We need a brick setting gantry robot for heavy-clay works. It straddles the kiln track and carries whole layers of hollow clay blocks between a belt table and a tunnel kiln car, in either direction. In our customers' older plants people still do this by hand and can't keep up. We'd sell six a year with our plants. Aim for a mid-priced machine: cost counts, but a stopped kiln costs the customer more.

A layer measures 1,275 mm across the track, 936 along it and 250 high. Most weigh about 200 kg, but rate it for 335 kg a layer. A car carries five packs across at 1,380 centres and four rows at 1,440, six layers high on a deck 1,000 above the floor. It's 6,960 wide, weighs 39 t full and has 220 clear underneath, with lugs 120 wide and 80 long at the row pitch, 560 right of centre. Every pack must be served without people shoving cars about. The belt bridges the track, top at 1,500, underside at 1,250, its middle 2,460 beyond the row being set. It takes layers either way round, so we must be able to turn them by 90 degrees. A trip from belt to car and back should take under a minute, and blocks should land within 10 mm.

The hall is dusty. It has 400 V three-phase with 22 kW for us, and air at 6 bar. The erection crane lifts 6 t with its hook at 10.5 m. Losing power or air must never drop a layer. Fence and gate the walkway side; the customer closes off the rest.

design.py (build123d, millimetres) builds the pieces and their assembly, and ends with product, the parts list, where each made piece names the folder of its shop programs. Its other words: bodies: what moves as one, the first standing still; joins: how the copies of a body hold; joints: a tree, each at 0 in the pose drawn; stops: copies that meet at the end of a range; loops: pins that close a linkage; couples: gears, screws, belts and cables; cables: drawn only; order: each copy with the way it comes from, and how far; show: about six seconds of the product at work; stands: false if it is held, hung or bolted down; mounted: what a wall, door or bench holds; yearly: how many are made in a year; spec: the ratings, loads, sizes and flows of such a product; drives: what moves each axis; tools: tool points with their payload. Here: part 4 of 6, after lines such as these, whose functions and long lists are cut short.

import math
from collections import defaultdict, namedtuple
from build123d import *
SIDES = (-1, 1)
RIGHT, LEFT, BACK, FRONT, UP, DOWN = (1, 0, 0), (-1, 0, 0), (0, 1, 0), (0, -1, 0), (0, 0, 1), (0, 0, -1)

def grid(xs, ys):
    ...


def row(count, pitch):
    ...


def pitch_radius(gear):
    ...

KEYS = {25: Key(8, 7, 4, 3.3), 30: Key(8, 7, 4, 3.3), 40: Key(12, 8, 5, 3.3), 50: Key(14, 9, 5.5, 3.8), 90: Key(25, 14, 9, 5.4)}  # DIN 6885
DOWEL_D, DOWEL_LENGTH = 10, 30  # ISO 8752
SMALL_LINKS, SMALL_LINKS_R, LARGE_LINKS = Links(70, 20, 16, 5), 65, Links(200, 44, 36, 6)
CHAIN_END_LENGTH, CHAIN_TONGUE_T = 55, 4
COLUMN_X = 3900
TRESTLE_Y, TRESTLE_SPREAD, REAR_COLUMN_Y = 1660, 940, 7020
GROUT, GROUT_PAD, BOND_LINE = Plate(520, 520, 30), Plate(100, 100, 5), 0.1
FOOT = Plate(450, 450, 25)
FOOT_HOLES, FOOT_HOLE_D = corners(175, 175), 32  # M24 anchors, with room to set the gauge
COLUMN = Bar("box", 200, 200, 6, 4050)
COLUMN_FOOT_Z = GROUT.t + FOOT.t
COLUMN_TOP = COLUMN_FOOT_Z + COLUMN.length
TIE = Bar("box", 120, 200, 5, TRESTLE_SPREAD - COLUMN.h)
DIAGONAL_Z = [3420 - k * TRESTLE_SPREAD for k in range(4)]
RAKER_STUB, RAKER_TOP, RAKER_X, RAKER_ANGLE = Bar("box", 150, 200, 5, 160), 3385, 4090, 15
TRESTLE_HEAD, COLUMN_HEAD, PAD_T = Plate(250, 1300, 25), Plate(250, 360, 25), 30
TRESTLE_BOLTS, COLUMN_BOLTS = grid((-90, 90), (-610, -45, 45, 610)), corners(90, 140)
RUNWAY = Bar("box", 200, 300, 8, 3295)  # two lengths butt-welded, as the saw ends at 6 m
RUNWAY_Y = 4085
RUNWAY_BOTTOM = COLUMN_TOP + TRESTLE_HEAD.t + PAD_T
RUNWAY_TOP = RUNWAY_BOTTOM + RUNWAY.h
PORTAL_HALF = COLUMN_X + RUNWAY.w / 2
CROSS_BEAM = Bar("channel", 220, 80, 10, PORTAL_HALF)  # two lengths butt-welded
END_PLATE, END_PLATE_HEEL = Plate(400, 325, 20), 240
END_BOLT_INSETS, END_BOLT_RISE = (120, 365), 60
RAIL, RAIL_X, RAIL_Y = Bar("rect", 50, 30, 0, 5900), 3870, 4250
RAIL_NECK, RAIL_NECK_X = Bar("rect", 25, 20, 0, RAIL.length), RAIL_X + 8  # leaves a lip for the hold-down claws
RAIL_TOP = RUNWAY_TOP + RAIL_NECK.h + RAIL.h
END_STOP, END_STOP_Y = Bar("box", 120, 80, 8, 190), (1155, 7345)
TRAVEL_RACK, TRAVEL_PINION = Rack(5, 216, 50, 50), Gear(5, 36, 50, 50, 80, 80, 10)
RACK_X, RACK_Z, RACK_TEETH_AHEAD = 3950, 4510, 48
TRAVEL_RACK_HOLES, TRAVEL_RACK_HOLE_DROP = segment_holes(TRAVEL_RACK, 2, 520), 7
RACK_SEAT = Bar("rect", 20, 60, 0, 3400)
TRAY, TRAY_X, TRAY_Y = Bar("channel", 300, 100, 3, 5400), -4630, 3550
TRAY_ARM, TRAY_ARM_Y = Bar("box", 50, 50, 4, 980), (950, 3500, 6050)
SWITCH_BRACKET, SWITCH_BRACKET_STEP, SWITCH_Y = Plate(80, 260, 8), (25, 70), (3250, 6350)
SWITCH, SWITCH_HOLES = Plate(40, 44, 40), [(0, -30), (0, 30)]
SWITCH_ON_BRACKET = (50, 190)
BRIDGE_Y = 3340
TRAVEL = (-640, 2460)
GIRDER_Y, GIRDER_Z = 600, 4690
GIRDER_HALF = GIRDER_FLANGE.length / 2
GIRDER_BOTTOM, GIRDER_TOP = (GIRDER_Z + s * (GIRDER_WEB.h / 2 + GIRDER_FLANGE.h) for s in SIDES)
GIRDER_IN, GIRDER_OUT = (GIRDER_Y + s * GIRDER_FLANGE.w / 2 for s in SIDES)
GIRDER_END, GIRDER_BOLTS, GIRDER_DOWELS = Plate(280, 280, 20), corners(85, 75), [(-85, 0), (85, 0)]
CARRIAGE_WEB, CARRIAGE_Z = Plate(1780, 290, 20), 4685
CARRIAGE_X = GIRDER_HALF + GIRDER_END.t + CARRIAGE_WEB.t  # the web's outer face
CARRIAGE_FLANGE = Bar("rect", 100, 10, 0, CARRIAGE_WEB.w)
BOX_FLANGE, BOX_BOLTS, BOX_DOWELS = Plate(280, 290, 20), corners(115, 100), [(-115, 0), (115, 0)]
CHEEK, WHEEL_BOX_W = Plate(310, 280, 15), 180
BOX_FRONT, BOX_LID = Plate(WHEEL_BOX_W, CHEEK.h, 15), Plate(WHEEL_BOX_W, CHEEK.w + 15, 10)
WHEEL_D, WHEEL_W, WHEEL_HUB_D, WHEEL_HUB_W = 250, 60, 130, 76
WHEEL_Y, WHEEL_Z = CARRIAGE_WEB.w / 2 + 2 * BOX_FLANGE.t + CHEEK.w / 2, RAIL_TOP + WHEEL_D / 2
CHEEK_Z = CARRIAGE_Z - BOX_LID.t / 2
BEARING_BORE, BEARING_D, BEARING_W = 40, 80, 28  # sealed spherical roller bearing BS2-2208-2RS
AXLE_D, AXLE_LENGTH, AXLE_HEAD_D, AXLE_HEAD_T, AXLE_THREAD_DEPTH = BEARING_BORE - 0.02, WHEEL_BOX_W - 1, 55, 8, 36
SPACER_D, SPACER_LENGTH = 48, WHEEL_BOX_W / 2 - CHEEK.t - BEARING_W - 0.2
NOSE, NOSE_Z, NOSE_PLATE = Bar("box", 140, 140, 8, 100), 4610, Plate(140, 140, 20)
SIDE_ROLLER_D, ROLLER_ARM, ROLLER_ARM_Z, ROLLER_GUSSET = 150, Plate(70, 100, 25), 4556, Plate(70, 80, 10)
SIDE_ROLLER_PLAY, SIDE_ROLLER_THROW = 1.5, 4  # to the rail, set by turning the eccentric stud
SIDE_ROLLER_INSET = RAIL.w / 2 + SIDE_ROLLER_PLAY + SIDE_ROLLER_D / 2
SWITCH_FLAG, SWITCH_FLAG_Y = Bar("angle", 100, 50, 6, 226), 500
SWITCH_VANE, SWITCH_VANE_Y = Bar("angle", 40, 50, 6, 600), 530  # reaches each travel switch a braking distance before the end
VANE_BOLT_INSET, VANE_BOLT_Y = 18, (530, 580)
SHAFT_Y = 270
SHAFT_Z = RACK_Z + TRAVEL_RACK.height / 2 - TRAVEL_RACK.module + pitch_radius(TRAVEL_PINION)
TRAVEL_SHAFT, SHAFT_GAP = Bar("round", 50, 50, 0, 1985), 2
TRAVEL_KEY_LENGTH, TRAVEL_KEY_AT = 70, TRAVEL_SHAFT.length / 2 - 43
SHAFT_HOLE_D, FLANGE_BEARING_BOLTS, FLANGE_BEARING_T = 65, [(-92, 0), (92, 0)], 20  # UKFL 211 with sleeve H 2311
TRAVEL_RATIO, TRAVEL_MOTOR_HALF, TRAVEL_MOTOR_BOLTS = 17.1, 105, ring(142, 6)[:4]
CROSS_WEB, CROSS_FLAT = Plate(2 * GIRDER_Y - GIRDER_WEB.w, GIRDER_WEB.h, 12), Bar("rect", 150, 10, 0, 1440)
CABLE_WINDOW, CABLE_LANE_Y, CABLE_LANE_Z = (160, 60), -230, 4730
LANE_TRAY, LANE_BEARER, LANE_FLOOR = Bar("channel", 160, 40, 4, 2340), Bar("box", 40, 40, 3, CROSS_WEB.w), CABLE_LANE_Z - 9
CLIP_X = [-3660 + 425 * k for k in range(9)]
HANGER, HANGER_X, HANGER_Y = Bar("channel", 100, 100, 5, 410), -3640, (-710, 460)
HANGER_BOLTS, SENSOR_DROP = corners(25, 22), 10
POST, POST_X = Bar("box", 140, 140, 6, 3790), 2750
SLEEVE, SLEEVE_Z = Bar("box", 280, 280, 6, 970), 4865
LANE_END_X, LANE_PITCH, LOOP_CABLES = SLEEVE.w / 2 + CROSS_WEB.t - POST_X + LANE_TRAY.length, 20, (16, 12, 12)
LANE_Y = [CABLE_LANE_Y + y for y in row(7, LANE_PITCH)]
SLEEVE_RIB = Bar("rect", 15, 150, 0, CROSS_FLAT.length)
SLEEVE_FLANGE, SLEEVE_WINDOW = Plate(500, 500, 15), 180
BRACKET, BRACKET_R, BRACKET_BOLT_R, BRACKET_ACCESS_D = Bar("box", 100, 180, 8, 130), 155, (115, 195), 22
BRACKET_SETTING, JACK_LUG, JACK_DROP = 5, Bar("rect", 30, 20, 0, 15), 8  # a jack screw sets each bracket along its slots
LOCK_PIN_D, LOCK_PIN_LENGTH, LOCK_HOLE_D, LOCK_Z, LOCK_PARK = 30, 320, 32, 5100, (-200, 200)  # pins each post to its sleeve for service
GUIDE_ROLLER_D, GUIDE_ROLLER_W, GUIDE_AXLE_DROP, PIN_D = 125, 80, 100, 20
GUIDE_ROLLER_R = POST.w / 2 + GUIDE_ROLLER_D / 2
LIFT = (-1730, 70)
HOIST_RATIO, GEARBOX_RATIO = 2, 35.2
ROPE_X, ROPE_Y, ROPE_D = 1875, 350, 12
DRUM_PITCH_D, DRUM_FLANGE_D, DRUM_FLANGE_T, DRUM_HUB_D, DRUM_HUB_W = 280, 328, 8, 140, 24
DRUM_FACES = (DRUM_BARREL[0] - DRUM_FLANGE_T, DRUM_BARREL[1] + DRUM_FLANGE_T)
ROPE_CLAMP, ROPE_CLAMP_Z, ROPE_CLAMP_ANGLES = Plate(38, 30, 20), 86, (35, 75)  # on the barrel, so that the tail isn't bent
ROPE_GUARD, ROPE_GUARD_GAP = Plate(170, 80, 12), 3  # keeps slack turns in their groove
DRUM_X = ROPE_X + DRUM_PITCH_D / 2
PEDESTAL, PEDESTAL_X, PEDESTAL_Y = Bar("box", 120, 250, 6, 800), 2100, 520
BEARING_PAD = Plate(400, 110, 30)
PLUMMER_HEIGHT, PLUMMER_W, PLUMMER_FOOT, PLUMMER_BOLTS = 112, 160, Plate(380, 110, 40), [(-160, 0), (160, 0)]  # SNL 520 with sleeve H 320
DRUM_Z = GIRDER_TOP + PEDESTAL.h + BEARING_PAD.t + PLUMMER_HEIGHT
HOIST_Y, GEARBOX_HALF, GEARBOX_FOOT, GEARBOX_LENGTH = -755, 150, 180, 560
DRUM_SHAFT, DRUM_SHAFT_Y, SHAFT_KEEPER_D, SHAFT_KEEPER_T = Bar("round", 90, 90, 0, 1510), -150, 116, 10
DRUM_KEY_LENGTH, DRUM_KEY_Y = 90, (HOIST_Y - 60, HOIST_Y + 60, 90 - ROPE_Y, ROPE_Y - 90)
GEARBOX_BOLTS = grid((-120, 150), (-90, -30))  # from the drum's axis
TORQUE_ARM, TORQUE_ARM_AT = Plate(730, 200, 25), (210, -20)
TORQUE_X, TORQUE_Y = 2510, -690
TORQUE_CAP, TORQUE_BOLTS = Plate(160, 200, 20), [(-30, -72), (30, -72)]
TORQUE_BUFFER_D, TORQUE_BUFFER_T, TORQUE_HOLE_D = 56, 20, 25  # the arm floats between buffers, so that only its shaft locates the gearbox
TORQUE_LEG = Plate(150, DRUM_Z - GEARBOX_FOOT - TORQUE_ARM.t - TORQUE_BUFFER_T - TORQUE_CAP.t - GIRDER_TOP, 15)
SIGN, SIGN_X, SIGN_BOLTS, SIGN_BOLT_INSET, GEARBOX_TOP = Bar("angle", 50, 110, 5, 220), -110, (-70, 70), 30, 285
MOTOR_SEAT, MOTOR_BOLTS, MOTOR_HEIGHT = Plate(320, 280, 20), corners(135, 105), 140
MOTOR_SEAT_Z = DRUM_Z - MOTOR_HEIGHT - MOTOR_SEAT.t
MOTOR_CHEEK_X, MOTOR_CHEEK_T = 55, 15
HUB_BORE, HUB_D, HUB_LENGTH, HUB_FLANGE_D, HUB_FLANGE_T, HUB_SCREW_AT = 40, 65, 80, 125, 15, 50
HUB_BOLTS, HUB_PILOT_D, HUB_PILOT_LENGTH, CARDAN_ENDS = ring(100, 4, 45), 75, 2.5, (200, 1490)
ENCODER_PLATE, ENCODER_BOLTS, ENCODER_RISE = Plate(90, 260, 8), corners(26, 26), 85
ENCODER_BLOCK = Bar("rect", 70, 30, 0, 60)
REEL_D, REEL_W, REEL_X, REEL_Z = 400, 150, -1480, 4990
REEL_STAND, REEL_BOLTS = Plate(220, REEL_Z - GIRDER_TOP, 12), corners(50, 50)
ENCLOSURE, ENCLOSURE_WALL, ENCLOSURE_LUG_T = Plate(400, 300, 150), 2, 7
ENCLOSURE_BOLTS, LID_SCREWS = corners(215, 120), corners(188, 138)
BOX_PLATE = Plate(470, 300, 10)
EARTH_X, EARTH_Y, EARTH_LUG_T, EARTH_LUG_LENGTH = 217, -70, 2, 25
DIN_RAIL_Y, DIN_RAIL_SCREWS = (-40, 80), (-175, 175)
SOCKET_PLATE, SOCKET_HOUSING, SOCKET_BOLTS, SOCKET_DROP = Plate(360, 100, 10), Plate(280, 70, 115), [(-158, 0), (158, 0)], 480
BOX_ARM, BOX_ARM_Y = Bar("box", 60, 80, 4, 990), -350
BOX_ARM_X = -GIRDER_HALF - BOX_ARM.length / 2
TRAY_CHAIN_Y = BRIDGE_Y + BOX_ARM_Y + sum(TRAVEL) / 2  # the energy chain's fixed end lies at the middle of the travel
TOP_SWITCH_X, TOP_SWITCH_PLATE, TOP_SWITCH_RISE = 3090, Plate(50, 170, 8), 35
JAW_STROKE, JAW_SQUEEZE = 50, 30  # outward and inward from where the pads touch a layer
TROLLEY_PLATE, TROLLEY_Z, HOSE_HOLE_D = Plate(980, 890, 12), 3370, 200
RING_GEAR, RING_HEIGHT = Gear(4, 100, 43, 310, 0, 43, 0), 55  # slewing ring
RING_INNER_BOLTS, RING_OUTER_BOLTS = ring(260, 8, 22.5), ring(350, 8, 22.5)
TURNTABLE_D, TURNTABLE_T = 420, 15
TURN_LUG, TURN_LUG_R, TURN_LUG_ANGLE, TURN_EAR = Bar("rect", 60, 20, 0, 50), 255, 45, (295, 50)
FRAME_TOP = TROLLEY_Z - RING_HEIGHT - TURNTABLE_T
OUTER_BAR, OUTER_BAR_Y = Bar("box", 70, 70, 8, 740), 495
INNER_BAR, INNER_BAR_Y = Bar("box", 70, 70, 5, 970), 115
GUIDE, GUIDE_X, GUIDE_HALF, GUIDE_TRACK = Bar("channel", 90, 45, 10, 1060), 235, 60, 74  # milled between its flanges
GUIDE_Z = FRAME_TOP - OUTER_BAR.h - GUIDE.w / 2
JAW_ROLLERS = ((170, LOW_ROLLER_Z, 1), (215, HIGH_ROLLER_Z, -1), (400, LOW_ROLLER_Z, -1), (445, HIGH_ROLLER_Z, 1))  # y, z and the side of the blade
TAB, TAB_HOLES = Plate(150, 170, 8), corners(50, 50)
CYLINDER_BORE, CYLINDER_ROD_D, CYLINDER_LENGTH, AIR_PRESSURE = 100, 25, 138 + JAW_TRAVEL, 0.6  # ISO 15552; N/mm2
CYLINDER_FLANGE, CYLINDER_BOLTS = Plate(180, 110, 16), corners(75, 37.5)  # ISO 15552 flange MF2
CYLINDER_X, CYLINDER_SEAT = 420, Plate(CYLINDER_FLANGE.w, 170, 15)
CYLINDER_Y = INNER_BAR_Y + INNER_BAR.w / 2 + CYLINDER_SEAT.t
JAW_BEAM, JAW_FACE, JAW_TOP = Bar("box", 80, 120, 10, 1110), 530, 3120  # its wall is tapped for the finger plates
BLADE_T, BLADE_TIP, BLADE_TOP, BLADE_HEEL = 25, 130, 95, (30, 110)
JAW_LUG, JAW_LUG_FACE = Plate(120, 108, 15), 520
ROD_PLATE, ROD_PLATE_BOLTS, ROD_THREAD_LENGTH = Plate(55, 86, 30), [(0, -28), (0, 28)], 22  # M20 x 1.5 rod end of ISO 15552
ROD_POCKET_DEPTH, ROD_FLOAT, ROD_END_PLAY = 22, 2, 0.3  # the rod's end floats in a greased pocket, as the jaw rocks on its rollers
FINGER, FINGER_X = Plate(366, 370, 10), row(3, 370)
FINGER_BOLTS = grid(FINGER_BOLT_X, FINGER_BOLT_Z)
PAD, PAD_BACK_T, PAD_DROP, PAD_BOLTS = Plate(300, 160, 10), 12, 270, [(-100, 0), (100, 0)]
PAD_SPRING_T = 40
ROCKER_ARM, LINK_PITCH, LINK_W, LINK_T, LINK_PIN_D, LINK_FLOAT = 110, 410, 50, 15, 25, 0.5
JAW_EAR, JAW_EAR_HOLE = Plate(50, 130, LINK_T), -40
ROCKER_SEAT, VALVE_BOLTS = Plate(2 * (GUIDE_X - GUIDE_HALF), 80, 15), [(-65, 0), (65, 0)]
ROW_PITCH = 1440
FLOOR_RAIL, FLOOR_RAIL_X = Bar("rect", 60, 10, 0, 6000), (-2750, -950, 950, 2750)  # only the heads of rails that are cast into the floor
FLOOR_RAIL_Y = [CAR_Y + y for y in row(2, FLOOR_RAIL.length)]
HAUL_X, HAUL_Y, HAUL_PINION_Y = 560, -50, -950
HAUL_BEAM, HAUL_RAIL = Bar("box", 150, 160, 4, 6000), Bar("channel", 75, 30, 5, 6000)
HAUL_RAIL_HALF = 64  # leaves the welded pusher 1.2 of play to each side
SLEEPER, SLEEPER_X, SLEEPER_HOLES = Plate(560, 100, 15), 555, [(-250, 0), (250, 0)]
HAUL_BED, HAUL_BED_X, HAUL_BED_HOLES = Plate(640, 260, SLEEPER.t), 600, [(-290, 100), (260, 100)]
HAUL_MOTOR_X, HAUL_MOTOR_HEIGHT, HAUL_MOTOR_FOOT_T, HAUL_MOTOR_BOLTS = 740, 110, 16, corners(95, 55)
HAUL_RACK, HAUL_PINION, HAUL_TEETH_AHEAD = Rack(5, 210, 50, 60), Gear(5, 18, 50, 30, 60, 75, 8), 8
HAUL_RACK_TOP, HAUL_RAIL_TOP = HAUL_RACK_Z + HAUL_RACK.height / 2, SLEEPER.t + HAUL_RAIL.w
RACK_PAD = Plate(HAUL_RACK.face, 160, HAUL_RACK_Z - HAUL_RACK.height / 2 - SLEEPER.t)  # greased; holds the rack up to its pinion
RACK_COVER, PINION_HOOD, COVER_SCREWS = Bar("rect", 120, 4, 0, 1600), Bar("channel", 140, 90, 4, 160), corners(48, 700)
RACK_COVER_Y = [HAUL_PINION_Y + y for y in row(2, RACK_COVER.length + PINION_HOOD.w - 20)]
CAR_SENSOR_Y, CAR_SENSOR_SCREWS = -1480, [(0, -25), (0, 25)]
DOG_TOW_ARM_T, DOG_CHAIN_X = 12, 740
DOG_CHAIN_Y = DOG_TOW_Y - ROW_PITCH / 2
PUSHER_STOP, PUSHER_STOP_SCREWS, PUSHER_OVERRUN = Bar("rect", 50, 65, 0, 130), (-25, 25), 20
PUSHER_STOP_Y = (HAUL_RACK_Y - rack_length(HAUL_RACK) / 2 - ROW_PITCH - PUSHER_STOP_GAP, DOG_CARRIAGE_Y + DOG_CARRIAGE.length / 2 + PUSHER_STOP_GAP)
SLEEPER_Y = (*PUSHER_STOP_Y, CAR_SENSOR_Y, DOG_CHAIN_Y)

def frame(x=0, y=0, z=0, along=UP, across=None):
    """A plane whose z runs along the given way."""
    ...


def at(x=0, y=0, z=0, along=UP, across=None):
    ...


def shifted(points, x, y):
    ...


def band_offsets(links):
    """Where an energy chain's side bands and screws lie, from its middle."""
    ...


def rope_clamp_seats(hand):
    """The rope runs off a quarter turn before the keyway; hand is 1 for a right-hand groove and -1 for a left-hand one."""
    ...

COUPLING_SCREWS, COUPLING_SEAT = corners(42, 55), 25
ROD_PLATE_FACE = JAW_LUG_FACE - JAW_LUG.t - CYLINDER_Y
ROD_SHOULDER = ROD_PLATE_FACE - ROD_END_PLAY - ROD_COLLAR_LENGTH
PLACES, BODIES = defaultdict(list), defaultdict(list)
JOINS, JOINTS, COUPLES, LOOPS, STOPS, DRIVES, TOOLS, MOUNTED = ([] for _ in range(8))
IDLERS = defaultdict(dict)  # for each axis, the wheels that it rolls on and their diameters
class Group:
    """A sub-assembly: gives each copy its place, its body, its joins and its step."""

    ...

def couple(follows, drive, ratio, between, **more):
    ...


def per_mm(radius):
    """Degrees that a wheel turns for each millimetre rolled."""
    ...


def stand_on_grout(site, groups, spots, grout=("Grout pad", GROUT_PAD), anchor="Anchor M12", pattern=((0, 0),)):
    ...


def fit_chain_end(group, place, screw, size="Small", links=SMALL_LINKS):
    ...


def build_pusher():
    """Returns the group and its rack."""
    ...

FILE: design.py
def build_track(site):
    def fit_stop(end, y):
        stop, place = Group(f"{'front' if end < 0 else 'rear'} pusher stop", "portal", BEDDED), at(HAUL_X, y, SLEEPER.t + PUSHER_STOP.h / 2, (0, -end, 0))
        stop.put("Pusher stop", place)
        stop.screws("Pusher buffer", Plane(place).offset(PUSHER_STOP.length / 2))
        site.mount(stop, UP, 10, [(0, end * 600, 0)])  # the buffer is wider than the gap between the rails, and goes in from their end
        site.screws("Cap screw M12x80", frame(HAUL_X, y, floor + PUSHER_STOP.h), grid([0], PUSHER_STOP_SCREWS), travel=200)

    for x, y in grid(FLOOR_RAIL_X, FLOOR_RAIL_Y):
        MOUNTED.append(site.put("Floor rail", at(x, y, FLOOR_RAIL.h / 2, BACK)))
    base, floor = Group("haulage base", "portal", BEDDED), GROUT_PAD.t + SLEEPER.t
    feet = [base.put("Haulage bed", at(HAUL_BED_X, HAUL_PINION_Y, HAUL_BED.t / 2))]
    beam = base.put("Haulage beam", at(HAUL_X - HAUL_RAIL_HALF - HAUL_BEAM.w / 2, HAUL_Y, SLEEPER.t + HAUL_BEAM.h / 2, BACK), weld=feet)
    feet += [base.put("Sleeper", at(SLEEPER_X, y, SLEEPER.t / 2), DOWN, weld=[beam]) for y in SLEEPER_Y]
    base.put("Rack pad", at(HAUL_X, HAUL_PINION_Y, HAUL_BED.t + RACK_PAD.t / 2), weld=feet[:1])
    for s in SIDES:
        base.put("Haulage rail", at(HAUL_X + s * HAUL_RAIL_HALF, HAUL_Y, SLEEPER.t + HAUL_RAIL.w / 2, BACK, (0, 0, -s)), weld=feet)
    stand_on_grout(site, [base], [p for y in SLEEPER_Y for p in shifted(SLEEPER_HOLES, SLEEPER_X, y)] + shifted(HAUL_BED_HOLES, HAUL_BED_X, HAUL_PINION_Y))
    fit_chain_end(site, at(DOG_CHAIN_X, DOG_CHAIN_Y, floor, UP, BACK), "Cap screw M5x12")
    pusher, rack = build_pusher()
    site.mount(pusher, BACK, 5500)
    for end, y in zip(SIDES, PUSHER_STOP_Y):
        fit_stop(end, y)

    drive = Group("haulage drive", "portal", BEDDED)
    axis_z = SLEEPER.t + HAUL_MOTOR_HEIGHT
    motor = drive.unit({"Haulage gearmotor": None, "Haulage output": "haulage pinion"}, at(HAUL_MOTOR_X, HAUL_PINION_Y, axis_z))
    hub = at(HAUL_X - HAUL_RACK.face / 2, HAUL_PINION_Y, axis_z, RIGHT, UP)
    gear = drive.put("Haulage pinion", hub, LEFT, body="haulage pinion")
    drive.lock("Set screw M8x10", hub, HAUL_PINION.bore, (HAUL_PINION.face + HAUL_PINION.length) / 2, 10, "haulage pinion")
    site.mount(drive)
    site.screws("Cap screw M10x30", frame(HAUL_MOTOR_X, HAUL_PINION_Y, floor + HAUL_MOTOR_FOOT_T), HAUL_MOTOR_BOLTS)
    drive.joint("haulage pinion", "hinge", "portal", (HAUL_MOTOR_X, HAUL_PINION_Y, axis_z), RIGHT)
    couple("haulage pinion", "car index", per_mm(pitch_radius(HAUL_PINION)), [gear, rack])
    DRIVES.append({"joint": "car index", "by": motor, "rated": 8000, "peak": 8000, "speed": 100, "brake": True})  # limited by the inverter

    guard, top = Group("rack guard", "portal", BEDDED), HAUL_RAIL_TOP + RACK_COVER.h
    covers = [guard.put("Rack cover", at(HAUL_X, RACK_COVER_Y[0], top - RACK_COVER.h / 2, BACK))]
    hood = guard.put("Pinion hood", at(HAUL_X + (PINION_HOOD.length - RACK_COVER.w) / 2, HAUL_PINION_Y, top + PINION_HOOD.h, RIGHT, FRONT), weld=covers)
    guard.put("Rack cover", at(HAUL_X, RACK_COVER_Y[1], top - RACK_COVER.h / 2, BACK), DOWN, weld=[hood])
    guard.put("Car sensor", at(HAUL_X, CAR_SENSOR_Y, top))
    guard.screws("Cap screw M5x8", frame(HAUL_X, CAR_SENSOR_Y, top + 4), CAR_SENSOR_SCREWS, travel=120)
    site.mount(guard)
    site.screws("Cap screw M5x8", frame(HAUL_X, 0, GROUT_PAD.t + top), [p for y in RACK_COVER_Y for p in shifted(COVER_SCREWS, 0, y)], travel=120)
    site.put("Floor box", at(DOG_CHAIN_X, CAR_SENSOR_Y, floor))
    site.screws("Cap screw M5x12", frame(DOG_CHAIN_X, CAR_SENSOR_Y, floor + CHAIN_TONGUE_T), grid(band_offsets(SMALL_LINKS), [0]))


def build_portal(site):
    """Returns the racks under the bridge."""
    racks, end_plates = {}, {}
    column_z, head_z, pad_z = COLUMN_TOP - COLUMN.length / 2, COLUMN_TOP + TRESTLE_HEAD.t / 2, RUNWAY_BOTTOM - PAD_T / 2
    for s, side in zip(SIDES, ("left", "right")):
        x, front_y = s * COLUMN_X, TRESTLE_Y - TRESTLE_SPREAD / 2
        trestle = Group(f"{side} trestle", "portal")
        front = trestle.put("Column", at(x, front_y, column_z))
        braces = [trestle.put("Trestle tie", at(x, TRESTLE_Y, COLUMN_TOP - TIE.h / 2, BACK), BACK, weld=[front])]
        for k, z in enumerate(DIAGONAL_Z):
            rise = (-1) ** k
            braces.append(trestle.put("Diagonal", at(x, TRESTLE_Y, z, (0, 1, rise), (0, -1, rise)), BACK, weld=[front]))
        second = trestle.put("Column", at(x, front_y + TRESTLE_SPREAD, column_z), BACK, weld=braces)
        trestle.put("Trestle head", at(x, TRESTLE_Y, head_z), weld=[front, second])
        feet = {front: (x, front_y), second: (x, front_y + TRESTLE_SPREAD)}
        if s < 0:
            lean, drop = math.tan(math.radians(RAKER_ANGLE)), RAKER_TOP - COLUMN_FOOT_Z
            stub = trestle.put("Raker stub", at(-PORTAL_HALF - RAKER_STUB.length / 2, front_y, RAKER_TOP + RAKER_STUB.h / 2, LEFT), LEFT, weld=[front])
            raker = trestle.put("Raker", at(-RAKER_X - lean * drop / 2, front_y, RAKER_TOP - drop / 2, (lean, 0, 1), (1, 0, -lean)), DOWN, weld=[stub])
            feet[raker] = (-RAKER_X - lean * drop, front_y)
            trestle.put("Box plate", BASE_BOX * Pos(0, 0, -BOX_PLATE.t / 2), FRONT, weld=[front])
            trestle.put("Socket plate", SUPPLY_CONNECTOR * Pos(0, 0, -SOCKET_PLATE.t / 2), FRONT, weld=[front])
            trestle.put("Inlet plate", AIR_INLET * Pos(0, -TOP_SWITCH_RISE, -TOP_SWITCH_PLATE.t / 2), LEFT, weld=[front])
        for leg, spot in feet.items():
            trestle.put("Foot plate", at(*spot, GROUT.t + FOOT.t / 2), DOWN, weld=[leg])
        rear = Group(f"{side} rear column", "portal")
        column = rear.put("Column", at(x, REAR_COLUMN_Y, column_z))
        rear.put("Column head", at(x, REAR_COLUMN_Y, head_z), weld=[column])
        rear.put("Foot plate", at(x, REAR_COLUMN_Y, GROUT.t + FOOT.t / 2), DOWN, weld=[column])
        stand_on_grout(site, [trestle, rear], [*feet.values(), (x, REAR_COLUMN_Y)], ("Grout bed", GROUT), "Anchor M24", FOOT_HOLES)

        runway = Group(f"{side} runway", "portal")
        halves = []
        for y in row(2, RUNWAY.length):
            halves.append(runway.put("Runway", at(x, RUNWAY_Y + y, RUNWAY_TOP - RUNWAY.h / 2, BACK), BACK, weld=halves))
        runway.put("Trestle pad", at(x, TRESTLE_Y, pad_z), DOWN, weld=halves[:1])
        runway.put("Column pad", at(x, REAR_COLUMN_Y, pad_z), DOWN, weld=halves[1:])
        for end, half, stop_y in zip(SIDES, halves, END_STOP_Y):
            place = at(s * PORTAL_HALF, RUNWAY_Y + end * (RUNWAY.length + END_PLATE.t / 2), RUNWAY_TOP, (0, s, 0))
            end_plates[s, end] = runway.put("Runway end plate", place, (0, end, 0), weld=[half])
            runway.put("End stop", at(s * (RAIL_X + 10), stop_y, RUNWAY_TOP + END_STOP.length / 2), weld=[half])
        neck = runway.put("Rail neck", at(s * RAIL_NECK_X, RAIL_Y, RUNWAY_TOP + RAIL_NECK.h / 2, BACK), weld=halves)
        runway.put("Runway rail", at(s * RAIL_X, RAIL_Y, RAIL_TOP - RAIL.h / 2, BACK), weld=[neck])
        rack_y = BRIDGE_Y + SHAFT_Y + (TRAVEL_RACK.teeth / 2 - RACK_TEETH_AHEAD) * math.pi * TRAVEL_RACK.module
        runway.put("Rack seat", at(s * (RACK_X - TRAVEL_RACK.face / 2 - RACK_SEAT.w / 2), rack_y, RUNWAY_TOP + RACK_SEAT.h / 2, BACK), weld=halves)
        if s < 0:
            arm_x = TRAY_X - TRAY.w / 2 + TRAY_ARM.length / 2
            arms = [runway.put("Tray arm", at(arm_x, y, RUNWAY_BOTTOM - TRAY_ARM.h / 2, RIGHT), DOWN, weld=[halves[y > RUNWAY_Y]]) for y in TRAY_ARM_Y]
            runway.put("Cable tray", at(TRAY_X, TRAY_Y, RUNWAY_BOTTOM, BACK), weld=arms)
            fit_chain_end(runway, at(TRAY_X, TRAY_CHAIN_Y, RUNWAY_BOTTOM + TRAY.wall, UP, BACK), "Cap screw M6x12", "Large", LARGE_LINKS)
        else:
            for half, place in zip(halves, RUNWAY_SWITCHES):
                runway.put("Switch bracket", place * Pos(-SWITCH_ON_BRACKET[0], -SWITCH_ON_BRACKET[1], -SWITCH_BRACKET.t / 2), RIGHT, weld=[half])
            for place in RUNWAY_SWITCHES:
                fit_switch(runway, place)
        racks[s] = runway.put("Travel rack", at(s * RACK_X, rack_y, RACK_Z, BACK))
        face = frame(s * (RACK_X + TRAVEL_RACK.face / 2), rack_y, RACK_Z - TRAVEL_RACK_HOLE_DROP, (s, 0, 0))
        runway.screws("Cap screw M12x70", face, grid(TRAVEL_RACK_HOLES, [0]), travel=90)
        site.mount(runway)
        site.screws("Bolt M20x50", frame(x, TRESTLE_Y, COLUMN_TOP, DOWN), TRESTLE_BOLTS, travel=330, then=[(-s * 500, 0, 0), (0, 0, 1200)])
        site.screws("Bolt M20x50", frame(x, REAR_COLUMN_Y, COLUMN_TOP, DOWN), COLUMN_BOLTS)

    for end, name in zip(SIDES, ("front", "rear")):
        y, z, out = RUNWAY_Y + end * (RUNWAY.length + END_PLATE.t), RUNWAY_TOP - CROSS_BEAM.w / 2, (0, end, 0)
        beam, halves = Group(f"{name} cross beam", "portal"), []
        for s in SIDES:
            halves.append(beam.put("Cross beam", at(s * CROSS_BEAM.length / 2, y, z, (s, 0, 0), (0, 0, -s * end)), RIGHT, weld=halves))
        site.mount(beam, out)
        for s, inset in grid(SIDES, END_BOLT_INSETS):
            site.pins(frame(s * (PORTAL_HALF - inset), y + end * (DOWEL_LENGTH / 2 - END_PLATE.t), z, out), [(0, 0)], end_plates[s, end])
        spots = grid([s * (PORTAL_HALF - inset) for s, inset in grid(SIDES, END_BOLT_INSETS)], (-END_BOLT_RISE, END_BOLT_RISE))
        site.screws("Bolt M20x30", frame(0, y + end * CROSS_BEAM.wall, z, out), spots, travel=120)
    fit_box(site, BASE_BOX, "Power supply", -1)
    site.put("Supply connector", SUPPLY_CONNECTOR, FRONT)
    site.screws("Cap screw M8x16", Plane(SUPPLY_CONNECTOR).offset(ENCLOSURE_LUG_T), SOCKET_BOLTS, travel=160)
    fit_switch(site, AIR_INLET, "Air inlet")
    return racks


def facing(place):
    return tuple(Plane(place).z_dir)


def fit_switch(group, place, piece="Limit switch"):
    group.put(piece, place, facing(place), 80)
    group.screws("Cap screw M5x12", Plane(place).offset(6), SWITCH_HOLES)


def fit_box(group, place, modules, earth_side):
    out, plane = facing(place), Plane(place)
    group.put("Enclosure", place, out, 60)
    group.screws("Cap screw M8x16", plane.offset(ENCLOSURE_LUG_T), ENCLOSURE_BOLTS)
    group.put("Earth lug", place * at(earth_side * EARTH_X, EARTH_Y, 0, UP, (earth_side, 0, 0)), out, 160)
    group.screws("Cap screw M6x12", plane.offset(EARTH_LUG_T), [(earth_side * EARTH_X, EARTH_Y)], travel=160)
    for piece, y in zip(("Terminal strip", modules), DIN_RAIL_Y):
        group.put(piece, place * Pos(0, y, 15), out, 150)
        group.screws("Cap screw M5x12", plane.offset(17), grid(DIN_RAIL_SCREWS, [y]), travel=160)
    group.put("Enclosure cover", place * Pos(0, 0, ENCLOSURE.t), out, 60)
    group.screws("Cap screw M5x12", plane.offset(ENCLOSURE.t + ENCLOSURE_WALL), LID_SCREWS)


def build_girder(end):
    girder, y = Group(f"{'front' if end < 0 else 'rear'} girder", "bridge", MIDDLE), end * GIRDER_Y
    beam = girder.put("Girder", at(0, y, GIRDER_Z, RIGHT))
    for s in SIDES:
        girder.put("Girder end plate", at(s * (GIRDER_HALF + GIRDER_END.t / 2), y, GIRDER_Z, RIGHT), (s, 0, 0), weld=[beam])
    return girder, beam


def build_wheel_box(s, end):
    name = f"{'left' if s < 0 else 'right'} {'front' if end < 0 else 'rear'}"
    box, out, inward = Group(f"{name} wheel box", "bridge", MIDDLE * Pos(s * RAIL_X, end * WHEEL_Y)), (0, end, 0), (-s, 0, 0)
    half, wheel_body, roller_body = CHEEK.w / 2, f"{name} wheel", f"{name} side roller"
    flange = box.put("Wheel box flange", at(0, -end * (half + BOX_FLANGE.t / 2), CARRIAGE_Z, out))
    cheeks = [box.put("Wheel box cheek", at(u * (WHEEL_BOX_W - CHEEK.t) / 2, 0, CHEEK_Z, RIGHT), out, weld=[flange]) for u in SIDES]
    front = box.put("Wheel box front", at(0, end * (half + BOX_FRONT.t / 2), CHEEK_Z, out), out, weld=cheeks)
    box.put("Wheel box top", at(0, end * BOX_FRONT.t / 2, CHEEK_Z + (CHEEK.h + BOX_LID.t) / 2), weld=[*cheeks, front])
    nose_y = half + BOX_FRONT.t + NOSE.length / 2
    nose = box.put("Nose", at(0, end * nose_y, NOSE_Z, out), out, weld=[front])
    tip = nose_y + NOSE.length / 2 + NOSE_PLATE.t
    box.put("Nose plate", at(0, end * (tip - NOSE_PLATE.t / 2), NOSE_Z, out), out, weld=[nose])
    arm = box.put("Roller arm", at(-s * (NOSE.w + ROLLER_ARM.w) / 2, end * nose_y, ROLLER_ARM_Z + ROLLER_ARM.t / 2, UP, inward), inward, weld=[nose])
    box.put("Roller gusset", at(-s * NOSE.w / 2, end * (nose_y + 38), ROLLER_ARM_Z + ROLLER_ARM.t, (0, s, 0)), weld=[nose, arm])
    spot = (-s * SIDE_ROLLER_INSET, end * nose_y - SIDE_ROLLER_THROW, ROLLER_ARM_Z)
    box.unit({"Side roller stud": None, "Side roller": roller_body}, at(*spot), DOWN)
    box.screws("Stud nut", frame(*spot).offset(ROLLER_ARM.t), [(0, SIDE_ROLLER_THROW)], travel=120)
    box.screws("Buffer", frame(0, end * tip, NOSE_Z, out))

    hub, axis = Group(wheel_body, wheel_body, box.origin), at(0, 0, WHEEL_Z, inward)
    wheel = hub.put("Wheel", axis)
    for z in (-BEARING_W, 0):
        outer, _ = hub.unit({"Wheel bearing outer": None, "Wheel bearing inner": "bridge"}, axis * Pos(0, 0, z), inward, 80)
        JOINS.append([outer, wheel, "press"])
    hub.put("Circlip", axis * Pos(0, 0, BEARING_W), inward, 30, snap=[wheel])  # closed with pliers, and let into its groove
    hub.put("Wheel spacer", axis * Pos(0, 0, BEARING_W), inward, 80, "bridge")
    hub.put("Wheel spacer", axis * Pos(0, 0, -BEARING_W - SPACER_LENGTH), (s, 0, 0), 80, "bridge")
    box.mount(hub, DOWN, 300)
    box.put("Wheel axle", axis * Pos(0, 0, -WHEEL_BOX_W / 2), (s, 0, 0))
    box.put("Axle keeper", axis * Pos(0, 0, (WHEEL_BOX_W + AXLE_HEAD_T) / 2), inward)
    box.screws("Bolt M16x30", Plane(axis).offset(WHEEL_BOX_W / 2 + AXLE_HEAD_T))
    box.joint(wheel_body, "hinge", "bridge", (0, 0, WHEEL_Z), LEFT)
    box.joint(roller_body, "hinge", "bridge", spot, (0, 0, -s))
    IDLERS["travel"].update({wheel_body: WHEEL_D, roller_body: SIDE_ROLLER_D})
    return box, flange


def bracket_seats(s, tier):
    """On a sleeve's flange, at the post's axis: z runs out to a roller bracket, and y into the flange."""
    z = SLEEVE_Z + tier * (SLEEVE.length / 2 + SLEEVE_FLANGE.t)
    return [at(s * POST_X, 0, z, out, Vector(out).cross(Vector(0, 0, tier))) for out in (FRONT, RIGHT, BACK, LEFT)]


def build_bridge_frame(bridge):
    (front, rear), girders = zip(*map(build_girder, SIDES))
    bridge.mount(front)
    web = bridge.put("Motor web", at(TRAVEL_MOTOR_HALF + CROSS_WEB.t / 2, 0, GIRDER_Z, RIGHT), BACK, weld=girders)
    pairs = [[bridge.put("Cross web", at(s * (POST_X + u * (SLEEVE.w + CROSS_WEB.t) / 2), 0, GIRDER_Z, RIGHT), BACK, weld=girders) for u in SIDES] for s in SIDES]
    tray_x, tray_z = LANE_END_X - LANE_TRAY.length / 2, LANE_FLOOR - LANE_TRAY.wall
    bearer = bridge.put("Lane bearer", at(LANE_END_X - 2 * LANE_BEARER.w, 0, tray_z - LANE_BEARER.h / 2, BACK), BACK, weld=girders)
    bridge.put("Lane tray", at(tray_x, CABLE_LANE_Y, tray_z, RIGHT), weld=[bearer, pairs[0][0]])
    bridge.mount(rear, BACK)
    flat_z = GIRDER_BOTTOM - CROSS_FLAT.h / 2
    bridge.put("Cross flat", at(TRAVEL_MOTOR_HALF + CROSS_FLAT.w / 2, 0, flat_z, BACK), DOWN, weld=[web, *girders])
    for s, pair in zip(SIDES, pairs):
        for u, web in zip(SIDES, pair):
            flat = bridge.put("Cross flat", at(s * (POST_X + u * (SLEEVE.w + CROSS_FLAT.w) / 2), 0, flat_z, BACK), DOWN, weld=[web, *girders])
        sleeve = bridge.put("Guide sleeve", at(s * POST_X, 0, SLEEVE_Z), UP, 600, weld=pair)
        rib_x = s * (POST_X + (SLEEVE.w + SLEEVE_RIB.w) / 2)
        bridge.put("Sleeve rib", at(rib_x, 0, GIRDER_BOTTOM - CROSS_FLAT.h - SLEEVE_RIB.h / 2, BACK), DOWN, weld=[sleeve, flat])
        bridge.put("Sleeve rib", at(rib_x, 0, GIRDER_TOP + SLEEVE_RIB.h / 2, BACK), UP, 600, weld=[sleeve, *girders])
        for tier in SIDES:
            flange = bridge.put("Sleeve flange", at(s * POST_X, 0, SLEEVE_Z + tier * (SLEEVE.length + SLEEVE_FLANGE.t) / 2), (0, 0, tier), weld=[sleeve])
            for seat in bracket_seats(s, tier):
                bridge.put("Jack lug", seat * Pos(0, -JACK_LUG.h / 2, (SLEEVE_FLANGE.w - JACK_LUG.length) / 2), (0, 0, tier), weld=[flange])
        for end, girder in zip(SIDES, girders):
            pedestal = bridge.put("Pedestal", at(s * PEDESTAL_X, end * PEDESTAL_Y, GIRDER_TOP + PEDESTAL.h / 2, RIGHT), weld=[girder])
            bridge.put("Bearing pad", at(s * DRUM_X, end * PEDESTAL_Y, DRUM_Z - PLUMMER_HEIGHT - BEARING_PAD.t / 2), weld=[pedestal])
            guard = at(s * DRUM_X, end * (PEDESTAL_Y - PEDESTAL.w / 2), DRUM_Z - (DRUM_PITCH_D + ROPE_D) / 2 - ROPE_GUARD_GAP, (-end, 0, 0))
            bridge.put("Rope guard", guard, weld=[pedestal])
        plate = ENCODERS[s] * Pos(0, -ENCODER_RISE, -ENCODER_PLATE.t / 2)
        foot = plate * at(0, (ENCODER_BLOCK.length - ENCODER_PLATE.h) / 2, -(ENCODER_PLATE.t + ENCODER_BLOCK.h) / 2, BACK)
        bridge.put("Encoder plate", plate, BACK, weld=[bridge.put("Encoder block", foot, BACK, weld=[pedestal])])
        legs = [bridge.put("Torque leg", at(s * TORQUE_X + u * 65, TORQUE_LEG.w / 2 - GIRDER_OUT, GIRDER_TOP + TORQUE_LEG.h / 2, RIGHT), weld=girders[:1]) for u in SIDES]
        bridge.put("Torque cap", at(s * TORQUE_X, TORQUE_Y, GIRDER_TOP + TORQUE_LEG.h + TORQUE_CAP.t / 2), weld=legs)
    cheeks = [bridge.put("Motor cheek", at(s * MOTOR_CHEEK_X, -GIRDER_Y, GIRDER_TOP, LEFT), FRONT, weld=girders[:1]) for s in SIDES]
    bridge.put("Motor seat", at(0, HOIST_Y, MOTOR_SEAT_Z + MOTOR_SEAT.t / 2), weld=cheeks)
    bridge.put("Reel stand", at(REEL_X, -GIRDER_IN - REEL_STAND.t / 2, REEL_Z, BACK), weld=girders[:1])
    for y, girder in zip(HANGER_Y, girders):
        bridge.put("Sensor hanger", at(HANGER_X, y, GIRDER_BOTTOM - HANGER.length / 2), DOWN, weld=[girder])


def build_carriages(bridge):
    for s in SIDES:
        carriage, out = Group(f"{'left' if s < 0 else 'right'} carriage", "bridge", MIDDLE), (s, 0, 0)
        web = carriage.put("Carriage web", at(s * (CARRIAGE_X - CARRIAGE_WEB.t / 2), 0, CARRIAGE_Z, RIGHT))
        flanges = [carriage.put("Carriage flange", at(s * (CARRIAGE_X + CARRIAGE_FLANGE.w / 2), 0, CARRIAGE_Z + u * (CARRIAGE_WEB.h - CARRIAGE_FLANGE.h) / 2, BACK), out, weld=[web])
                   for u in SIDES]
        for end in SIDES:
            carriage.put("Carriage end plate", at(s * RAIL_X, end * (CARRIAGE_WEB.w + BOX_FLANGE.t) / 2, CARRIAGE_Z, BACK), (0, end, 0), weld=[web, *flanges])
        if s < 0:
            arm = carriage.put("Box arm", at(BOX_ARM_X, BOX_ARM_Y, GIRDER_TOP + BOX_ARM.h / 2, RIGHT), weld=flanges[1:])
            carriage.put("Box plate", POWER_BOX * Pos(0, 0, -BOX_PLATE.t / 2), FRONT, weld=[arm])
            carriage.put("Box plate", CONTROL_BOX * Pos(0, 0, -BOX_PLATE.t / 2), BACK, weld=[arm])
            fit_chain_end(carriage, at(TRAY_X, BOX_ARM_Y, GIRDER_TOP, DOWN, BACK), "Cap screw M6x12", "Large", LARGE_LINKS)
        else:
            carriage.put("Switch flag", at(CARRIAGE_X + SWITCH_FLAG.length / 2, SWITCH_FLAG_Y, GIRDER_BOTTOM, RIGHT), out, weld=flanges[:1])
        bridge.mount(carriage, out)
        for end in SIDES:
            for u in SIDES:
                face = frame(s * GIRDER_HALF, end * GIRDER_Y, GIRDER_Z, (-s, 0, 0), (0, u, 0))
                bridge.screws("Bolt M20x40", face, GIRDER_BOLTS[2:], then=[(0, u * 150, 0), (0, 0, 1200)])
            box, flange = build_wheel_box(s, end)
            face = frame(s * RAIL_X, end * (WHEEL_Y - CHEEK.w / 2), CARRIAGE_Z, (0, end, 0))
            bridge.mount(box, (0, end, 0))
            bridge.screws("Bolt M16x40", face, BOX_BOLTS)
            # The pins' holes are drilled through both plates once the wheels are lined up, and keep the pinions at their depth in the racks
            bridge.pins(face.offset(-BOX_FLANGE.t), BOX_DOWELS, flange)
            bridge.pins(frame(s * (GIRDER_HALF + GIRDER_END.t), end * GIRDER_Y, GIRDER_Z, out), GIRDER_DOWELS, web)


def build_travel_drive(bridge, racks):
    turning = "travel shaft"
    case, output, rotor = bridge.unit({"Travel gearmotor": None, "Travel output": turning, "Travel rotor": "travel rotor"}, at(0, SHAFT_Y, SHAFT_Z), UP, 500)
    bridge.screws("Cap screw M12x30", frame(TRAVEL_MOTOR_HALF + CROSS_WEB.t, SHAFT_Y, SHAFT_Z, RIGHT), TRAVEL_MOTOR_BOLTS, travel=150, then=[(0, 0, 1200)])
    key_z = SHAFT_Z + TRAVEL_SHAFT.w / 2 - KEYS[TRAVEL_SHAFT.w].shaft_depth
    for s in SIDES:
        out, inward = (s, 0, 0), (-s, 0, 0)
        end = RACK_X + TRAVEL_RACK.face / 2
        outer_x = end - TRAVEL_SHAFT.length / 2
        inner_x = outer_x - TRAVEL_SHAFT.length - SHAFT_GAP
        first = Group(f"{'left' if s < 0 else 'right'} inner shaft", turning, MIDDLE)
        shafts = [first.put("Travel shaft", at(s * inner_x, SHAFT_Y, SHAFT_Z, RIGHT))]
        for u in SIDES:
            first.put("Key 14x9x70", at(s * inner_x + u * TRAVEL_KEY_AT, SHAFT_Y, key_z), travel=30)
        bridge.mount(first, out, 4100)
        rings, web_x = [], POST_X - SLEEVE.w / 2
        for x, way, bolt in ((web_x - CROSS_WEB.t, inward, "Bolt M16x55"), (CARRIAGE_X, out, "Bolt M16x40")):
            face = frame(s * x, SHAFT_Y, SHAFT_Z, way)
            rings.append(bridge.unit({"Flange bearing": None, "Flange bearing insert": turning}, Location(face), way)[1])
            bridge.screws(bolt, face.offset(FLANGE_BEARING_T), FLANGE_BEARING_BOLTS, travel=150, then=[(0, 0, 1200)])
        bridge.screws("Lock nut", frame(s * web_x, SHAFT_Y, SHAFT_Z, out), FLANGE_BEARING_BOLTS, travel=60, then=[(0, 0, 400), (0, 300, 0), (0, 0, 1200)])
        # The bearings' inner rings are drawn tight on the shaft by taper sleeves and nuts
        shafts.append(bridge.put("Travel shaft", at(s * outer_x, SHAFT_Y, SHAFT_Z, RIGHT), out, 2100, turning, clamp=rings))
        for u in SIDES:
            bridge.put("Key 14x9x70", at(s * outer_x + u * TRAVEL_KEY_AT, SHAFT_Y, key_z), body=turning)
        joint = at(s * (inner_x + outer_x) / 2, SHAFT_Y, SHAFT_Z, RIGHT)
        bridge.put("Coupling top", joint, UP, 250, turning, [(0, -SHAFT_Y / 2, 0), (0, 0, 1200)], clamp=shafts)
        bridge.put("Coupling bottom", joint, DOWN, body=turning)
        bridge.screws("Cap screw M12x50", frame(joint.position.X, SHAFT_Y, SHAFT_Z + COUPLING_SEAT, UP, BACK), COUPLING_SCREWS, turning, 120)
        hub = at(s * end, SHAFT_Y, SHAFT_Z, inward, UP)
        gear = bridge.put("Travel pinion", hub, out, body=turning)
        bridge.lock("Set screw M10x12", hub, TRAVEL_PINION.bore, (TRAVEL_PINION.face + TRAVEL_PINION.length) / 2, 12, turning)
    bridge.joint(turning, "hinge", "bridge", (0, SHAFT_Y, SHAFT_Z), LEFT)
    bridge.joint("travel rotor", "hinge", "bridge", (0, SHAFT_Y, SHAFT_Z + 400), UP)
    couple(turning, "travel", per_mm(pitch_radius(TRAVEL_PINION)), [gear, racks[1]])
    couple("travel rotor", turning, TRAVEL_RATIO, [rotor, output], unit=True)
    DRIVES.append({"joint": "travel", "by": [case, rotor], "rated": 4500, "peak": 8000, "speed": 800, "brake": True})


def fit_hub(group, x, way):
    hub = at(x, HOIST_Y, DRUM_Z, way, UP)
    group.put("Flange hub", hub, tuple(-v for v in way), 120, "line shaft")
    group.lock("Set screw M8x10", hub, HUB_BORE, HUB_SCREW_AT, 10, "line shaft")


def build_winch(s, side):
    """A drum shaft with its drums, bearings and gearbox; returns the group and the gearbox's two shafts."""
    turning, x, out = f"{side.lower()} drums", s * DRUM_X, (s, 0, 0)
    winch = Group(turning, turning, MIDDLE)
    shaft = winch.put("Drum shaft", at(x, DRUM_SHAFT_Y, DRUM_Z, BACK))
    keys = [at(x, y, DRUM_Z + DRUM_SHAFT.w / 2 - KEYS[DRUM_SHAFT.w].shaft_depth, UP, BACK) for y in DRUM_KEY_Y]
    for end, key in zip(SIDES, keys[2:]):
        hub, hand = DRUMS[s, end], -s * end
        winch.put("Key 25x14x90", key, travel=40)
        winch.put("Rope drum" if hand > 0 else "Left hand drum", hub, (0, end, 0), 700)
        winch.lock("Set screw M10x12", hub, DRUM_SHAFT.w, DRUM_FACES[1] + DRUM_HUB_W / 2, 12)
        for seat in rope_clamp_seats(hand):
            winch.put("Rope clamp", hub * seat, facing(hub * seat), 60)
            winch.screws("Cap screw M12x35", Plane(hub * seat).offset(ROPE_CLAMP.t))
        _, insert = winch.unit({"Plummer block": "bridge", "Plummer insert": None}, at(x, end * PEDESTAL_Y, DRUM_Z, BACK), (0, end, 0), 500)
        JOINS.append([insert, shaft, "press"])  # slid on, then drawn tight by its taper sleeve and nut
    for key in keys[:2]:
        winch.put("Key 25x14x90", key, travel=40)
    gearbox = {f"{side} gearbox": "bridge", f"{side} gearbox output": None, f"{side} gearbox input": "line shaft"}  # of opposite hands, as the drums turn opposite ways
    _, hollow, pinion_shaft = winch.unit(gearbox, at(x, HOIST_Y, DRUM_Z, UP, out), FRONT, 400)
    winch.put("Shaft keeper", at(x, HOIST_Y - GEARBOX_HALF - SHAFT_KEEPER_T / 2, DRUM_Z, FRONT), FRONT)
    winch.screws("Bolt M16x30", frame(x, HOIST_Y - GEARBOX_HALF - SHAFT_KEEPER_T, DRUM_Z, FRONT))
    fit_hub(winch, s * CARDAN_ENDS[1], out)
    return winch, hollow, pinion_shaft

def build_hoist(bridge):
    line = "line shaft"
    case, output, rotor = bridge.unit({"Hoist gearmotor": None, "Hoist output": line, "Hoist rotor": "hoist rotor"}, at(0, HOIST_Y, DRUM_Z))
    bridge.screws("Bolt M16x40", frame(0, HOIST_Y, DRUM_Z - MOTOR_HEIGHT + 20), MOTOR_BOLTS)
    bridge.joint(line, "hinge", "bridge", (0, HOIST_Y, DRUM_Z), RIGHT)
    bridge.joint("hoist rotor", "hinge", "bridge", (0, HOIST_Y + 400, DRUM_Z), BACK)
    for s, side in zip(SIDES, ("Left", "Right")):
        x, out, inward, lifted = s * DRUM_X, (s, 0, 0), (-s, 0, 0), [(0, 0, 700)]
        fit_hub(bridge, s * CARDAN_ENDS[0], inward)
        bridge.put("Cardan shaft", at(s * sum(CARDAN_ENDS) / 2, HOIST_Y, DRUM_Z, out), out, 2 * HUB_PILOT_LENGTH, line, lifted)
        bridge.screws("Cap screw M10x25", frame(s * (CARDAN_ENDS[0] + 10), HOIST_Y, DRUM_Z, out), HUB_BOLTS, line, 170, lifted)
        winch, hollow, pinion_shaft = build_winch(s, side)
        bridge.mount(winch, out, 2 * HUB_PILOT_LENGTH, lifted)
        bridge.screws("Cap screw M10x25", frame(s * (CARDAN_ENDS[1] - 10), HOIST_Y, DRUM_Z, inward), HUB_BOLTS, line, 170, lifted)
        bridge.screws("Bolt M24x65", frame(x, 0, DRUM_Z - PLUMMER_HEIGHT + PLUMMER_FOOT.t), [(u, end * PEDESTAL_Y) for u, _ in PLUMMER_BOLTS for end in SIDES], travel=200)
        arm_z = DRUM_Z - GEARBOX_FOOT - TORQUE_ARM.t
        under, over = (frame(s * TORQUE_X, TORQUE_Y, z) for z in (arm_z - TORQUE_BUFFER_T, arm_z + TORQUE_ARM.t))
        bridge.screws("Torque buffer", under, TORQUE_BOLTS)
        bridge.put("Torque arm", at(x + s * TORQUE_ARM_AT[0], HOIST_Y + TORQUE_ARM_AT[1], arm_z + TORQUE_ARM.t / 2, (0, 0, s), out), FRONT)
        bridge.screws("Bolt M16x45", frame(x, HOIST_Y, arm_z, DOWN), [(s * u, -v) for u, v in GEARBOX_BOLTS])
        bridge.screws("Torque buffer", over, TORQUE_BOLTS)
        bridge.screws("Bolt M16x110", over.offset(TORQUE_BUFFER_T), TORQUE_BOLTS, travel=150)
        bridge.screws("Lock nut", frame(s * TORQUE_X, TORQUE_Y, GIRDER_TOP + TORQUE_LEG.h, DOWN, LEFT), TORQUE_BOLTS, travel=40, then=[(0, -400, 0)])
        bridge.put("Sign holder", at(x + SIGN_X, HOIST_Y - GEARBOX_HALF, DRUM_Z + GEARBOX_TOP, RIGHT))
        bridge.screws("Bolt M8x16", frame(x + SIGN_X, HOIST_Y - GEARBOX_HALF + SIGN_BOLT_INSET, DRUM_Z + GEARBOX_TOP + SIGN.wall), grid(SIGN_BOLTS, [0]))
        bridge.unit({"Encoder": None, "Encoder shaft": winch.body}, ENCODERS[s], BACK, 80)
        bridge.screws("Cap screw M5x16", Plane(ENCODERS[s]).offset(8), ENCODER_BOLTS)
        bridge.joint(winch.body, "hinge", "bridge", (x, 0, DRUM_Z), (0, s, 0))
        if s < 0:
            COUPLES.append({"follows": winch.body, "drive": "lift", "ratio": per_mm(DRUM_PITCH_D / 2), "cable": True})
            couple(line, winch.body, GEARBOX_RATIO, [pinion_shaft, hollow], unit=True)
        else:
            couple(winch.body, line, 1 / GEARBOX_RATIO, [hollow, pinion_shaft], unit=True)
    couple("hoist rotor", line, HOIST_RATIO, [rotor, output], unit=True)
    # The inverter limits the peak; with all trolleys at one end, that gearbox then has up to 6800 of its 8000 N m
    DRIVES.append({"joint": "lift", "by": [case, rotor], "rated": 45000, "peak": 60000, "speed": 300, "brake": True})


def build_post_guides(bridge):
    for s, tier in grid(SIDES, SIDES):
        for seat in bracket_seats(s, tier):
            body, out = f"guide roller {len(PLACES['Guide roller']) + 1}", facing(seat)
            axle = seat * at(0, -GUIDE_AXLE_DROP, GUIDE_ROLLER_R, RIGHT, DOWN)
            bridge.put("Roller bracket", seat * Pos(0, -BRACKET.h / 2, BRACKET_R), (0, 0, tier))
            bridge.screws("Cap screw M12x20", Plane(seat * at(0, -BRACKET.wall, 0, FRONT)), grid([0], BRACKET_BOLT_R), travel=220)
            bridge.put("Guide roller", axle, out, 170, body)
            bridge.screws("Shoulder screw 20x100", Plane(axle).offset(BRACKET.w / 2), travel=130)
            bridge.screws("Lock nut", Plane(axle * at(0, 0, -BRACKET.w / 2, DOWN)), travel=30)
            bridge.screws("Bolt M8x35", Plane(seat).offset(BRACKET_R + BRACKET.length / 2 + 35), [(0, -JACK_DROP)], travel=50, then=[(0, 0, tier * 400)])
            bridge.joint(body, "hinge", "bridge", tuple(axle.position), tuple(Vector(UP).cross(Vector(out))))
            IDLERS["lift"][body] = GUIDE_ROLLER_D
        if tier > 0:
            parked = at(s * POST_X + LOCK_PARK[0], LOCK_PARK[1], seat.position.Z)
            bridge.put("Lock pin", parked, UP, 400, rests=[f"Sleeve flange-{3 + s}"])


def build_bridge(racks):
    bridge = Group("bridge", "bridge", MIDDLE)
    bridge.joint("travel", "slide", "portal", (0, 0, RAIL_TOP), BACK, "bridge", range=TRAVEL)
    # The beam hangs on four ropes, and its posts only guide it; the whole lift is free over an empty row of the car
    bridge.joint("lift", "slide", "bridge", (0, 0, SLEEVE_Z), UP, "lift beam", range=LIFT, after={"car index": -ROW_PITCH, "car": -ROW_PITCH})
    build_bridge_frame(bridge)
    build_carriages(bridge)
    build_travel_drive(bridge, racks)
    tip = CARRIAGE_X + SWITCH_FLAG.length
    bridge.put("Switch vane", at(tip + SWITCH_VANE.wall, SWITCH_VANE_Y, GIRDER_BOTTOM - SWITCH_VANE.wall, BACK), RIGHT)
    bridge.screws("Cap screw M6x12", frame(tip - VANE_BOLT_INSET, 0, GIRDER_BOTTOM + SWITCH_FLAG.wall), grid([0], VANE_BOLT_Y), travel=120, then=[(300, 0, 0)])
    build_post_guides(bridge)
    bridge.put("Cable reel", at(REEL_X, -GIRDER_IN, REEL_Z, BACK), UP, 400)
    bridge.screws("Bolt M10x25", frame(REEL_X, -GIRDER_IN - REEL_STAND.t, REEL_Z, FRONT), REEL_BOLTS)
    build_hoist(bridge)
    fit_box(bridge, POWER_BOX, "Brake relays", -1)
    fit_box(bridge, CONTROL_BOX, "Remote IO", 1)
    for x in CLIP_X:
        bridge.put("Conduit clip", at(x, -GIRDER_OUT, GIRDER_TOP, LEFT), FRONT, 40, clamp=["Girder-1"])
    bridge.put("Strain relief", at(LANE_END_X, LANE_Y[2], LANE_FLOOR), RIGHT, 40, clamp=["Lane tray-1"])
    for y in HANGER_Y:
        bridge.put("Light sensor", at(HANGER_X, y + HANGER.wall, SENSOR_Z, BACK, RIGHT), BACK, 160)
        bridge.screws("Bolt M8x16", frame(HANGER_X, y, SENSOR_Z, FRONT), HANGER_BOLTS)
    return bridge


def build_jaw(n, end, origin):
    """Drawn for the rear jaw; the front one is the same, turned half round."""
    name = f"{'front' if end < 0 else 'rear'} jaw {n}"
    jaw = Group(name, name, origin * Rot(0, 0, 90 - 90 * end))
    beam = jaw.put("Jaw beam", at(0, JAW_FACE - JAW_BEAM.w / 2, JAW_TOP - JAW_BEAM.h / 2, RIGHT))
    for s in SIDES:
        jaw.put("Jaw runner", at(s * GUIDE_X, 0, JAW_TOP, RIGHT), weld=[beam])
        jaw.put("Jaw lug", at(s * CYLINDER_X, JAW_LUG_FACE - JAW_LUG.t / 2, JAW_TOP + JAW_LUG.h / 2, BACK), weld=[beam])
    jaw.put("Jaw ear", at(ROCKER_ARM, LINK_PITCH - JAW_EAR_HOLE, JAW_TOP + JAW_EAR.t / 2), weld=[beam])
    for s, (y, z, side) in grid(SIDES, JAW_ROLLERS):
        jaw.screws("Jaw roller", frame(s * GUIDE_X + side * BLADE_T / 2, y, z, (side, 0, 0)))
    for x in FINGER_X:
        outside = frame(x, JAW_FACE + FINGER.t, JAW_TOP, BACK)
        jaw.put("Finger plate", at(x, JAW_FACE + FINGER.t / 2, JAW_TOP - FINGER.h / 2, BACK), BACK)
        jaw.screws("Bolt M10x25", outside, FINGER_BOLTS)
        backing = jaw.put("Pad backing", at(x, JAW_FACE - PAD_BACK_T / 2, JAW_TOP - PAD_DROP, BACK), FRONT)
        jaw.screws("Bolt M10x20", outside, shifted(PAD_BOLTS, 0, -PAD_DROP))
        spring = jaw.put("Pad spring", at(x, JAW_FACE - PAD_BACK_T - PAD_SPRING_T / 2, JAW_TOP - PAD_DROP, BACK), FRONT, glue=[backing])
        jaw.put("Grip pad", at(x, JAW_FACE - PAD_BACK_T - PAD_SPRING_T - PAD.t / 2, JAW_TOP - PAD_DROP, BACK), FRONT, glue=[spring])
    return jaw


def build_gripper(n, origin):
    body, trolley = f"gripper {n}", f"trolley {n}"
    gripper, bar_z = Group(body, body, origin), FRAME_TOP - OUTER_BAR.h / 2
    ear = Rot(0, 0, TURN_LUG_ANGLE)
    table = gripper.put("Turntable", ear * Pos(0, 0, FRAME_TOP + TURNTABLE_T / 2))
    gripper.put("Turn lug", ear * Pos(TURN_LUG_R, 0, FRAME_TOP + TURNTABLE_T + TURN_LUG.length / 2), weld=[table])
    inner = [gripper.put("Inner bar", at(0, end * INNER_BAR_Y, bar_z, RIGHT), DOWN, weld=[table]) for end in SIDES]
    guides = [gripper.put("Jaw guide", at(s * GUIDE_X + u * GUIDE_HALF, 0, GUIDE_Z, BACK, (0, 0, -u)), DOWN, weld=inner) for s, u in grid(SIDES, SIDES)]
    for end, bar in zip(SIDES, inner):
        gripper.put("Outer bar", at(0, end * OUTER_BAR_Y, bar_z, (end, 0, 0)), weld=guides)
        for s in SIDES:
            gripper.put("Cylinder seat", at(s * CYLINDER_X, end * (CYLINDER_Y - CYLINDER_SEAT.t / 2), FRAME_TOP - CYLINDER_SEAT.h / 2, BACK), weld=[bar])
    link_z = JAW_TOP + JAW_EAR.t + LINK_FLOAT + LINK_T / 2
    rocker_z = link_z + LINK_T + LINK_FLOAT
    gripper.put("Rocker seat", at(0, 0, VALVE_Z - ROCKER_SEAT.t / 2), DOWN, weld=guides[1:3])
    gripper.put("Clamp valve", at(0, 0, VALVE_Z))
    gripper.screws("Cap screw M8x16", frame(0, 0, VALVE_Z + 5), VALVE_BOLTS, travel=250)
    ring_gear, _ = gripper.unit({"Slewing ring gear": None, "Slewing ring inner": trolley}, at(0, 0, TROLLEY_Z - RING_HEIGHT))
    gripper.screws("Cap screw M12x30", frame(0, 0, FRAME_TOP, DOWN), RING_OUTER_BOLTS, travel=200)
    rocker = f"rocker {n}"
    gripper.put("Rocker", at(0, 0, rocker_z), DOWN, body=rocker)
    gripper.pivot(0, 0, rocker_z, DOWN)
    gripper.joint(rocker, "hinge", body, (0, 0, rocker_z), UP)
    for end in SIDES:
        out, jaw = (0, end, 0), build_jaw(n, end, origin)
        for s in SIDES:
            seat = frame(s * CYLINDER_X, end * CYLINDER_Y, GUIDE_Z, out, (s, 0, 0))
            cylinder = gripper.unit({"Clamp cylinder": None, "Piston rod": jaw.body}, Location(seat), DOWN)
            gripper.screws("Cap screw M12x30", seat.offset(CYLINDER_FLANGE.t), CYLINDER_BOLTS, travel=250, then=[(0, 0, 400)])
            gripper.put("Rod plate", Location(seat.offset(ROD_PLATE_FACE - ROD_PLATE.t / 2)), out, 120, jaw.body)
            gripper.put("Rod seat", Location(seat.offset(ROD_PLATE_FACE - ROD_POCKET_DEPTH)), out, 120, jaw.body)
            gripper.put("Rod collar", Location(seat.offset(ROD_SHOULDER)), out, 120, jaw.body)
        gripper.mount(jaw, out)
        for s in SIDES:
            gripper.screws("Bolt M10x30", frame(s * CYLINDER_X, end * JAW_LUG_FACE, GUIDE_Z, out), ROD_PLATE_BOLTS, jaw.body)
        x, link_body = end * ROCKER_ARM, jaw.body.replace("jaw", "link")
        gripper.put("Jaw link", at(x, end * LINK_PITCH / 2, link_z, UP, BACK), out, 600, link_body)
        gripper.pivot(x, 0, link_z, DOWN, rocker)
        gripper.pivot(x, end * LINK_PITCH, link_z, UP, jaw.body)
        tab = frame(0, end * (OUTER_BAR_Y + (OUTER_BAR.w + TAB.t) / 2), bar_z - TAB_HOLES[1][1], out)
        gripper.put("Sensor tab", Location(tab), out)
        gripper.screws("Bolt M8x16", tab.offset(TAB.t / 2), [p for p in TAB_HOLES if p[1] > 0])
        if end < 0:
            gripper.joint(f"clamp {n}", "slide", body, (0, -JAW_FACE, GUIDE_Z), out, jaw.body, range=[-JAW_SQUEEZE, JAW_STROKE])
            # Two cylinders pull each jaw, and the force is that of both; one of the four is named
            pull = round(2 * AIR_PRESSURE * math.pi / 4 * (CYLINDER_BORE ** 2 - CYLINDER_ROD_D ** 2), -2)
            DRIVES.append({"joint": f"clamp {n}", "by": cylinder, "rated": pull, "peak": pull, "speed": 35})
        else:
            gripper.joint(jaw.body, "slide", body, (0, JAW_FACE, GUIDE_Z), out)
        gripper.joint(link_body, "hinge", rocker, (x, 0, link_z), UP)
        LOOPS.append({"between": [link_body, jaw.body], "at": gripper.point(x, end * LINK_PITCH, link_z), "axis": UP})
    TOOLS.append({"on": table, "at": gripper.point(0, 0, JAW_TOP - PAD_DROP), "payload_kg": 335})
    return gripper, ring_gear
